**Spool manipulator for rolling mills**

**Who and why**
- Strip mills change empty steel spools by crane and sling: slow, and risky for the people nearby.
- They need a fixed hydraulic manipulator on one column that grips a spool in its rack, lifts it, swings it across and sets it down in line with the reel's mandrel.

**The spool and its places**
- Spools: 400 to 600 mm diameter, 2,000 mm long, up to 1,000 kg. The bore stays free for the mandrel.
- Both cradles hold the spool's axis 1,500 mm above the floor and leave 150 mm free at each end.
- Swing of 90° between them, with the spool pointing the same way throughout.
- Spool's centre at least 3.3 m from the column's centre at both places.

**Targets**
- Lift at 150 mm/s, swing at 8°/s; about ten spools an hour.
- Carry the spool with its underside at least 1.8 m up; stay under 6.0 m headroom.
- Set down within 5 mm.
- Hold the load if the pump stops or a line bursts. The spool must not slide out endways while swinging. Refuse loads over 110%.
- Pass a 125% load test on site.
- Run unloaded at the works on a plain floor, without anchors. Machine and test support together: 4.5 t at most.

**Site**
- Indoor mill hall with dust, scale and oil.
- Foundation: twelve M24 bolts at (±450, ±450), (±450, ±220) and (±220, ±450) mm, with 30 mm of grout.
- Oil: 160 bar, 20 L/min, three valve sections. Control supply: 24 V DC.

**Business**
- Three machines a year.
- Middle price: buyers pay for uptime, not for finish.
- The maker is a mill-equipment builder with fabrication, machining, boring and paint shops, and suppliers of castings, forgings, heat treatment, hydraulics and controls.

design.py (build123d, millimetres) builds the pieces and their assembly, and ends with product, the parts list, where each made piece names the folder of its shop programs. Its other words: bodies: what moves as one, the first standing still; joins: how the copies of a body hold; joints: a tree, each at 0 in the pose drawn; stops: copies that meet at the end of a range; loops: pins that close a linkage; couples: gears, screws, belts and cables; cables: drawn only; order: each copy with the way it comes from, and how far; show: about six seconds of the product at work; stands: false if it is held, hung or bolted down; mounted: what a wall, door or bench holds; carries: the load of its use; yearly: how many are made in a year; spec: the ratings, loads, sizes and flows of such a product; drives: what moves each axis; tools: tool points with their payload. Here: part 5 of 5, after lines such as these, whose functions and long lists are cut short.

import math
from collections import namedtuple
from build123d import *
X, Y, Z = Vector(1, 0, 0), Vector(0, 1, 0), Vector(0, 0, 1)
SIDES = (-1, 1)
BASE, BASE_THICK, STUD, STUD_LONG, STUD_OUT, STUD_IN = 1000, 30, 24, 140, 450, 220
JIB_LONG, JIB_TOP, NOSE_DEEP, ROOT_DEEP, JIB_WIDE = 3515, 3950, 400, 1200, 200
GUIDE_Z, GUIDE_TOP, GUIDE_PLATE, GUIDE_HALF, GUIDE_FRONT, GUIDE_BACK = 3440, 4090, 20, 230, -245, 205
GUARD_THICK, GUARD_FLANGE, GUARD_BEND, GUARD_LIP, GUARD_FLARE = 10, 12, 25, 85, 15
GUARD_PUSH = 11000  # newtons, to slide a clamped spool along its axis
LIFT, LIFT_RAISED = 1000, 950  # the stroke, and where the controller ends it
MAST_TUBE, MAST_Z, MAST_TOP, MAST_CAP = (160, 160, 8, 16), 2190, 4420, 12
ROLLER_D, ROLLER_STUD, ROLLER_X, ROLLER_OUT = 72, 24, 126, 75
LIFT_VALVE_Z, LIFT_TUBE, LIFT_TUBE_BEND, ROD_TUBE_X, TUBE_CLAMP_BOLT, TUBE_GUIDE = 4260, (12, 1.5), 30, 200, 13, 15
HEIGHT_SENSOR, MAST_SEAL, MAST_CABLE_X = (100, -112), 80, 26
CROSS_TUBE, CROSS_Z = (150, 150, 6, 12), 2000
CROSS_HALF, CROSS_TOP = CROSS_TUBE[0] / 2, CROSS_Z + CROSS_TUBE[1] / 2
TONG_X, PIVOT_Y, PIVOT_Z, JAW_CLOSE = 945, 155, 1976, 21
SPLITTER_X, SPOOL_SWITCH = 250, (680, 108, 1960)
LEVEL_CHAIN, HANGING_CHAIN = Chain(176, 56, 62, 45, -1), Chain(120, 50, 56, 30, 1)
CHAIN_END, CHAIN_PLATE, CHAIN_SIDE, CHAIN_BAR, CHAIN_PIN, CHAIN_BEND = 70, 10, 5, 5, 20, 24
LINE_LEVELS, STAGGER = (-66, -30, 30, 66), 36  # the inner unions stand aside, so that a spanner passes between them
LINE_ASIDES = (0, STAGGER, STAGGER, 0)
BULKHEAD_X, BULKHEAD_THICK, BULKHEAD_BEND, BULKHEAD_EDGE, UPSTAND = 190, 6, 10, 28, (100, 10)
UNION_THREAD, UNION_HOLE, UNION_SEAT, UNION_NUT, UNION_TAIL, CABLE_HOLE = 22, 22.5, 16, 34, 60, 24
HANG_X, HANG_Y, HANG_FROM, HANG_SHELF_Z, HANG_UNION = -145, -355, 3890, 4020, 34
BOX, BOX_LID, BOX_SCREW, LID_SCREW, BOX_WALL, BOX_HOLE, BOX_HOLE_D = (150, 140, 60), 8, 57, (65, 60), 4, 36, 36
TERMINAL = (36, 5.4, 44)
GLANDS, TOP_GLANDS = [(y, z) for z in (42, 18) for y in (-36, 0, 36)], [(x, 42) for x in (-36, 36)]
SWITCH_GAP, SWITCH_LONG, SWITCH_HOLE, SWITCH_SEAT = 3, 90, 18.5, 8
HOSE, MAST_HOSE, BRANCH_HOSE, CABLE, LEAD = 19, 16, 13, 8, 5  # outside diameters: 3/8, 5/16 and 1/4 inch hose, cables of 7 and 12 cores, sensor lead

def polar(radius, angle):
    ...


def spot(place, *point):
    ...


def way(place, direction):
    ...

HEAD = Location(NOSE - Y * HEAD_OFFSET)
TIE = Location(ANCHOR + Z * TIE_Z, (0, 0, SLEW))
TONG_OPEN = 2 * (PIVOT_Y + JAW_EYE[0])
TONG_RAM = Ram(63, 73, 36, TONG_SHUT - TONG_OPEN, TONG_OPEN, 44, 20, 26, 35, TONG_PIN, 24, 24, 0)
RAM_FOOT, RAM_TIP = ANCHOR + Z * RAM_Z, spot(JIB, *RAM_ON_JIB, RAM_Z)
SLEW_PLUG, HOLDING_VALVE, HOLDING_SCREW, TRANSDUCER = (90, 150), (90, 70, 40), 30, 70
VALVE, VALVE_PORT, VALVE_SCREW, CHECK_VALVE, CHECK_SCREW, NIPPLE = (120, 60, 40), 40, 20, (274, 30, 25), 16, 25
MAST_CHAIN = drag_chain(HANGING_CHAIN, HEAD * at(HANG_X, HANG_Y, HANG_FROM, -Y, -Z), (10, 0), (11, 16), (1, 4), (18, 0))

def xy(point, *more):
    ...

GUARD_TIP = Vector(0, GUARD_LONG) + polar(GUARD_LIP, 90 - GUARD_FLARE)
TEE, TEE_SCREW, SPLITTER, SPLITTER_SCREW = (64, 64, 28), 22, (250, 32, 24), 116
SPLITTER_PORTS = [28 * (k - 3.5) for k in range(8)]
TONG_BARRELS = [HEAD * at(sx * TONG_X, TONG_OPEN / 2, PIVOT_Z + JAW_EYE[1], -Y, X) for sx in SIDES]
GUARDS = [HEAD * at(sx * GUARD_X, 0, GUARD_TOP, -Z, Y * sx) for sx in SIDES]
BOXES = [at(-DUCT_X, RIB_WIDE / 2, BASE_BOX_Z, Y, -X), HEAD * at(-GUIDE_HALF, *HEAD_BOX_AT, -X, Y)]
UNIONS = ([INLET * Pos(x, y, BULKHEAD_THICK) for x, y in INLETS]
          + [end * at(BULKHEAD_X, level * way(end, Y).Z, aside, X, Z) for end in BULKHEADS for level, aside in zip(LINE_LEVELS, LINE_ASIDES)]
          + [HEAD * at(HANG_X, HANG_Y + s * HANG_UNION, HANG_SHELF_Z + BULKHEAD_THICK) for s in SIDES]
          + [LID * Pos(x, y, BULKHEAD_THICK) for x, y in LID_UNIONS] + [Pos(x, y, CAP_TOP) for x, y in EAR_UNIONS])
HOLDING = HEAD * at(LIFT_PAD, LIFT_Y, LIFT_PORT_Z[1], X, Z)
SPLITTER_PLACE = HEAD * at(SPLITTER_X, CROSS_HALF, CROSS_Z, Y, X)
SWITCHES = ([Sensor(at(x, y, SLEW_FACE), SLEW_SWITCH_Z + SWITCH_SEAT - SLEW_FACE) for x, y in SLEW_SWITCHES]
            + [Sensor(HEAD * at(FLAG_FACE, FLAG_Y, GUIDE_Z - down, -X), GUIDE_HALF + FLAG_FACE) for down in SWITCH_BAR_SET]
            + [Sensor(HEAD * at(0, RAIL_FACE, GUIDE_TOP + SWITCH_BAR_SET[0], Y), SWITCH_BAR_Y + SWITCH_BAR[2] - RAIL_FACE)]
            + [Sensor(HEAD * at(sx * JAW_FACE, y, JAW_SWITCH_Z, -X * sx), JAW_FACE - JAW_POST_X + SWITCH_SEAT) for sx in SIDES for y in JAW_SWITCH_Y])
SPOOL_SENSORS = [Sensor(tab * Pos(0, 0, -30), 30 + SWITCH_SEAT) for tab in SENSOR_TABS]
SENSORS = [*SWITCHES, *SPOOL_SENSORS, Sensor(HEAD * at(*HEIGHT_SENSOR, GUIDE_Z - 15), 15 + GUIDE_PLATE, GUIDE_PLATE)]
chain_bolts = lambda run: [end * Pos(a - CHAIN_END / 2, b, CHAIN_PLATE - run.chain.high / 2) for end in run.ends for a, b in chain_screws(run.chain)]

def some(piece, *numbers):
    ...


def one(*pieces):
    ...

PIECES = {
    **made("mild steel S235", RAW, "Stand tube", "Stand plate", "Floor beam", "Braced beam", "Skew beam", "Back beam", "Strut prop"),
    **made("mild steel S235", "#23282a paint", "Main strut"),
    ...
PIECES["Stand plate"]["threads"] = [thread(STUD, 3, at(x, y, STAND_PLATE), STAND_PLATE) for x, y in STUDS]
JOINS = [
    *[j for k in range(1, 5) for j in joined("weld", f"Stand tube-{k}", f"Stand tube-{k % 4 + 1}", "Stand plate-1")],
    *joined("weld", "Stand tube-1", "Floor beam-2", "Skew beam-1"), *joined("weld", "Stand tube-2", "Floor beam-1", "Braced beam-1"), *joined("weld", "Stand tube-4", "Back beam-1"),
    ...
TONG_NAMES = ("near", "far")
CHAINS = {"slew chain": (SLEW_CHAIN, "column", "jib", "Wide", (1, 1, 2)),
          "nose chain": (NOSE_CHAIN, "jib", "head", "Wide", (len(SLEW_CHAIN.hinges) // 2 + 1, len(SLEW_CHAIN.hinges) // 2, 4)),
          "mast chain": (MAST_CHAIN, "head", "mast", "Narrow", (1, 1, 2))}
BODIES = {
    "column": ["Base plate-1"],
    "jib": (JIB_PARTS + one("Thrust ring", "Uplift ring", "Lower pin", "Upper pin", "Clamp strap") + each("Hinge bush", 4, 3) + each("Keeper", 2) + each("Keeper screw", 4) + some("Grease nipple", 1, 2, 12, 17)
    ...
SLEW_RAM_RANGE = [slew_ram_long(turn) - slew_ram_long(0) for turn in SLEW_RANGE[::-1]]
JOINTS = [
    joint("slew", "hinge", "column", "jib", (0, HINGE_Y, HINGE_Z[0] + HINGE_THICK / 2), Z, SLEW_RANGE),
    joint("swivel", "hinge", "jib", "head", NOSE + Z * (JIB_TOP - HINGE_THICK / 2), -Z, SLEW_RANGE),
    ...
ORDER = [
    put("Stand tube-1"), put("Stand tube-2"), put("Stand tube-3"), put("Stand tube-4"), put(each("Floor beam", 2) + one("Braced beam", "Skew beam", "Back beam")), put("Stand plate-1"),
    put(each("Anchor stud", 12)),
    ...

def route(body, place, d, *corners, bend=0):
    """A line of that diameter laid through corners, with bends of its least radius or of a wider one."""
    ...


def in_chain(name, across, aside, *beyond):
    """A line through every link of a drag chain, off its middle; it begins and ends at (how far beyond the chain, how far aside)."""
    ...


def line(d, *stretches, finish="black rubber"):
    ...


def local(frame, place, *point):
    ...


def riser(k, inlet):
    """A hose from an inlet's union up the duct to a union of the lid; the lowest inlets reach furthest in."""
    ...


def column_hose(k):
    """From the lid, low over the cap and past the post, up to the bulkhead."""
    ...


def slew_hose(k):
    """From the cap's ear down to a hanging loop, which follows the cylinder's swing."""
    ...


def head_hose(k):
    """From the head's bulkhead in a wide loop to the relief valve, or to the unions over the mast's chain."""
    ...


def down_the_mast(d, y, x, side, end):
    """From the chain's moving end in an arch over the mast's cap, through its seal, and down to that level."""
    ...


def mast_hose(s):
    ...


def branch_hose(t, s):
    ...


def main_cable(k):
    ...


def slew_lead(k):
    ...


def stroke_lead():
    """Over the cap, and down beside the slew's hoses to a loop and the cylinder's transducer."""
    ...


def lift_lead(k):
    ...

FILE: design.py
def load_lead(k):
    """From the height sensor or the pressure transducer, up beside the rod's tube and over the roof to the head box."""
    x, y, z = local(HEAD, SENSORS[-1].place, 0, 0, SWITCH_LONG) if k == 0 else local(HEAD, HOLDING, 0, 0, HOLDING_VALVE[2] + TRANSDUCER)
    rise, front, over = ROD_TUBE_X - 34 + 6 * k, GUIDE_FRONT - 6, GUIDE_TOP + 16 + 6 * k
    start = [(x, y, z + 40), (x, front, z + 80), (rise, front, z + 160)] if k == 0 else [(x + 25, y, z), (rise, front, z + 35)]
    gland, lane = [local(HEAD, BOXES[1], TOP_GLANDS[k][0], up, TOP_GLANDS[k][1]) for up in (-BOX[1] / 2 - 70, -58)], GUIDE_FRONT + 20 - 6 * k
    return line(LEAD, route("head", HEAD, LEAD, (x, y, z), *start, (rise, front, over), (rise - 60, lane, over), (-GUIDE_HALF - 6 * k, lane, over), (*gland[0][:2], over), gland[1],
                            local(HEAD, BOXES[1], math.copysign(TERMINAL[0] / 2, TOP_GLANDS[k][0]), -45, TOP_GLANDS[k][1])))


def trunk_cable():
    x, y, z = local(HEAD, BOXES[1], -TERMINAL[0] / 2, *GLANDS[0])
    port, window, hole = local(HEAD, SPLITTER_PLACE, 0, -SPLITTER[1] / 2 - 12, SPLITTER[2] / 2), CROSS_TOP + 40, HANG_X - STAGGER
    return line(CABLE, route("head", HEAD, CABLE, (x, y, z), (x, GUIDE_FRONT - 10, z), (hole - 105, HANG_Y, GUIDE_TOP + 55), (hole, HANG_Y, GUIDE_TOP + 55), (hole, HANG_Y, HANG_SHELF_Z - 10), bend=50),
                in_chain("mast chain", Y * 0, 0), down_the_mast(CABLE, 0, MAST_CABLE_X, 0, MAST_Z + 100),
                route("mast", HEAD, CABLE, (MAST_CABLE_X, 0, MAST_Z), (MAST_CABLE_X, 0, window), (SPLITTER_X - 60, 0, window), (*port[:2], window), port))


def tong_lead(t, k):
    """From a port of the distributor along the crossbeam to the plug of a tong's spool sensor (k = 0) or of one of its switches."""
    s, sensor = SIDES[t], [SPOOL_SENSORS[t], *SWITCHES[5 + 3 * t:]][k]
    x, y, z = SPLITTER_X + s * SPLITTER_PORTS[7 - k], CROSS_HALF + SPLITTER[2] + NIPPLE, CROSS_Z
    plug, out, up = local(HEAD, sensor.place, 0, 0, SWITCH_LONG), y + 28 + 7 * k, z + 25 + 7 * k
    turns = [(plug[0] - s * 70, CROSS_HALF + 4, up), (plug[0] - s * 50, plug[1], plug[2] + 30), (*plug[:2], plug[2] + 30)] if k == 0 else [(s * 590, CROSS_HALF + 4, up), (plug[0] - s * 55, *plug[1:])]
    return line(LEAD, route("mast", HEAD, LEAD, (x, y, z), (x, out, z), (430 if s > 0 else -130, out, z), (s * 520, CROSS_HALF + 4, up), *turns, plug))


# Supply, from a power unit and a cabinet that stand apart; the lines end at the column's unions and socket.
#   Oil: 160 bar, 20 L/min, three valve sections. Slew, proportional: inlets 2 and 4. Lift, proportional: inlets 5 and 6. Both tongs: inlets 1 and 3, reduced to 65 bar.
#   The sections' spools are open to the tank at rest, so the slew's counterbalance valves also relieve the cylinder when the jib is stopped from full speed.
#   The relief valve on the arch limits the lift to 135 bar upward (28 kN) and 25 bar downward (7.8 kN, under a quarter of the rod's buckling load).
#   24 V DC, fused at 2 A in the cabinet, by the 19-pole socket (24 V, 0 V, earth, 16 signals); the sensors take 0.35 A. Switches go to PNP inputs of the PLC, the others to 4 to 20 mA inputs.
#   Slew: the cylinder's stroke transducer, and switches 1 and 2 (each opens 8 degrees before an end, and holds the valve to creep speed); their own leads to the base box.
#   Lift: height sensor, pressure transducer, switch 4 (slows the last of the rise), 3 (mast is up: on from 815 to 955) and 5 (lower limit); leads to the head box, then cable 2.
#   Each tong: spool sensor, and switches for open, closed to 600 or less, and shut empty (under 390); leads to the distributor, the trunk cable to the head box, then cables 3 and 1.
#   Cable 1 also takes 24 V and 0 V to the head box.
# Control. The stations are taught: the jib stops at them by the stroke transducer, within 3 mm at the head, and the mast by the height sensor, at creep speed for the last 80 mm.
#   The lift moves when both tongs are open, or both grip: spool sensor and closed switch on, empty switch off, and 65 bar at the tongs' pressure switch in the power unit.
#   It raises a spool 20 mm at creep speed and weighs it at rest; over 110% of the rated load (81 bar) it only sets down. On the way up it stops if the pressure climbs 10 bar over its steady value.
#   Only above 650, with a load that has passed this check, may it pull up to the relief, for a guard to slide the spool into place.
#   The jib slews only with the mast up at 950, loaded or empty. The mast comes down only at a station, and stops when the spool has landed (under 35 bar); only then may the tongs open.
#   The machine works inside a fence. Its gate switch and the two-channel stop button at the cabinet cut the pump's contactor and the solenoids' 24 V; nothing on the machine is driven electrically.
CABLES = [
    *[riser(k, inlet) for k, inlet in enumerate((0, 2, 4, 5, 1, 3))], *[column_hose(k) for k in range(4)], *[slew_hose(k) for k in range(2)],
    *[line(HOSE, in_chain(name, Z * level, 0, *[(BULKHEAD_X - UNION_TAIL, aside)] * 2)) for name in ("slew chain", "nose chain") for level, aside in zip(LINE_LEVELS, LINE_ASIDES)],
    *[head_hose(k) for k in range(4)], *[mast_hose(s) for s in SIDES], *[branch_hose(t, s) for t in range(2) for s in SIDES],
    line(CABLE, route("column", BOXES[0], CABLE, (BOX_HOLE, BOX[1] / 2 - 9, BOX[2] / 2), (BOX_HOLE, 40, 20), (TERMINAL[0] / 2, 21, 12))),
    *[main_cable(k) for k in range(3)], *[slew_lead(k) for k in range(2)], stroke_lead(), *[lift_lead(k) for k in range(3)], *[load_lead(k) for k in range(2)], trunk_cable(),
    *[tong_lead(t, k) for t in range(2) for k in range(4)],
]


FREE_HINGES = (1, 12, 13, 39)
ROLL = 2 * HANGING_CHAIN.pitch


def rolled(lift):
    """The mast's chain as it hangs when its bend has rolled on with the mast."""
    (links, share), bends = divmod(lift / ROLL, 1), MAST_CHAIN.bends
    bend = lambda k: bends[k] if k < len(bends) else 0
    return {f"mast chain {k + 1}": (1 - share) * bend(k + int(links)) + share * bend(k + int(links) + 1) - bends[k] for k in range(len(bends)) if k + 1 not in FREE_HINGES}


def hoist(heights):
    return [{"move": {"lift": lift, **rolled(lift)}, "seconds": 0.09, "steady": True} for lift in heights]


def grip(angle):
    return {"move": {f"{name} tong": angle for name in TONG_NAMES}, "seconds": 0.45}


def carry(slew):
    heights = [*range(0, LIFT_RAISED, ROLL), LIFT_RAISED]
    return [*hoist(heights[1:]), {"move": {"slew": slew}, "seconds": 1.1}, *hoist(heights[-2::-1])]


SHOW = [grip(12), *carry(-83), grip(0), *carry(0)]

product = {
    "name": "Coil spool handling manipulator",
    "yearly": 3,
    "pieces": PIECES,
    "bodies": BODIES,
    "joins": JOINS,
    "joints": JOINTS,
    "stops": [{"joint": name, "at": end, "between": between} for name, ends, between in (
        ("lift", (0, LIFT), one("Lift rod", "Lift barrel")), ("slew stroke", SLEW_RAM_RANGE, one("Slew rod", "Slew barrel")),
        *[(f"{name} stroke", (0, TONG_RAM.stroke), [f"Tong rod-{k}", f"Tong barrel-{k}"]) for k, name in enumerate(TONG_NAMES, 1)]) for end in ends],
    "loops": [{"between": ["tie rod", "head"], "at": list(spot(TIE, JIB_LONG, 0, 0)), "axis": list(Z)}, {"between": ["slew rod", "jib"], "at": list(RAM_TIP), "axis": list(Z)},
              *[{"between": [f"{name} rod", f"{name} front jaw"], "at": list(spot(place, 0, 0, TONG_OPEN)), "axis": list(X)} for name, place in zip(TONG_NAMES, TONG_BARRELS)],
              # each drag chain closes at the screws of its moving end
              *[{"between": [f"{name} {len(run.hinges)}", last], "at": list(spot(bolt, 0, 0, -CHAIN_PLATE / 2)), "axis": list(way(bolt, Z))}
                for name, (run, _, last, *_) in CHAINS.items() for bolt in chain_bolts(run)[4::3]]],
    # Only those rollers that bear the mast's moment are sure to turn; the others just touch
    "couples": [*[{"follows": f"{name} back jaw", "drive": f"{name} tong", "ratio": -1, "between": some("Jaw sector", 2 * k, 2 * k - 1)} for k, name in enumerate(TONG_NAMES, 1)],
                *[{"follows": f"roller {k}", "drive": "lift", "friction": True, "ratio": math.degrees(2 / ROLLER_D) * SIDES[k % 2], "between": [f"Roller ring-{k}", "Mast rail-1"]} for k in range(1, 9)]],
    # Slew: 55 kN pull or 80 kN push at 160 bar, on a lever of 247 at least. Lift: 21 cm2 at the relief's 135 bar; it rises at 150 mm/s and sinks at 105.
    # Tongs: 31 cm2 at 65 bar, on two jaws with levers of 235 to 259 each; both tongs together take 17 L/min. The brakes are the load-holding valves on the cylinders
    "drives": [{"joint": "slew", "by": one("Slew barrel", "Slew rod"), "rated": 12000, "peak": 13500, "speed": 8, "brake": True},
               {"joint": "lift", "by": one("Lift barrel", "Lift rod"), "rated": 26000, "peak": 28300, "speed": 150, "brake": True},
               *[{"joint": f"{name} tong", "by": [f"Tong barrel-{k}", f"Tong rod-{k}"], "rated": 9500, "peak": 10400, "speed": 5, "brake": True} for k, name in enumerate(TONG_NAMES, 1)]],
    "tools": [{"on": "Crossbeam-1", "at": list(spot(HEAD, 0, 0, PIVOT_Z - 450)), "payload_kg": 1000}],
    "carries": [{"on": some("Jaw pad", 2, 4, 6, 8), "newtons": 9810}],
    "cables": CABLES,
    "order": ORDER,
    "show": SHOW,
    # The rated load is for the base plate bolted to its foundation. The test stand only lies on the floor, for runs without a load.
    "mounted": ["Base plate-1"],
    "stands": False,
    "spec": {"grams": 3900000, "volts": 24, "mates": [["Base plate-1", f"holes {2 * STUD_OUT}"]],
             "loads": [{"on": "Guard-2", "newtons": GUARD_PUSH, "way": list(X), "at": list(spot(GUARDS[1], 0, *xy(GUARD_TIP - polar(10, 90 - GUARD_FLARE))))}],
             # Each of the four oil lines runs on through hoses to a cylinder; listed is its rigid stretch along the jib
             "flows": [{"of": "hydraulic oil", "bar": 160, "bore": 10, "in": list(spot(UNIONS[10 + k], 0, 0, 3 - UNION_TAIL)), "out": list(spot(UNIONS[14 + k], 0, 0, 3 - UNION_TAIL))} for k in range(4)]},
}
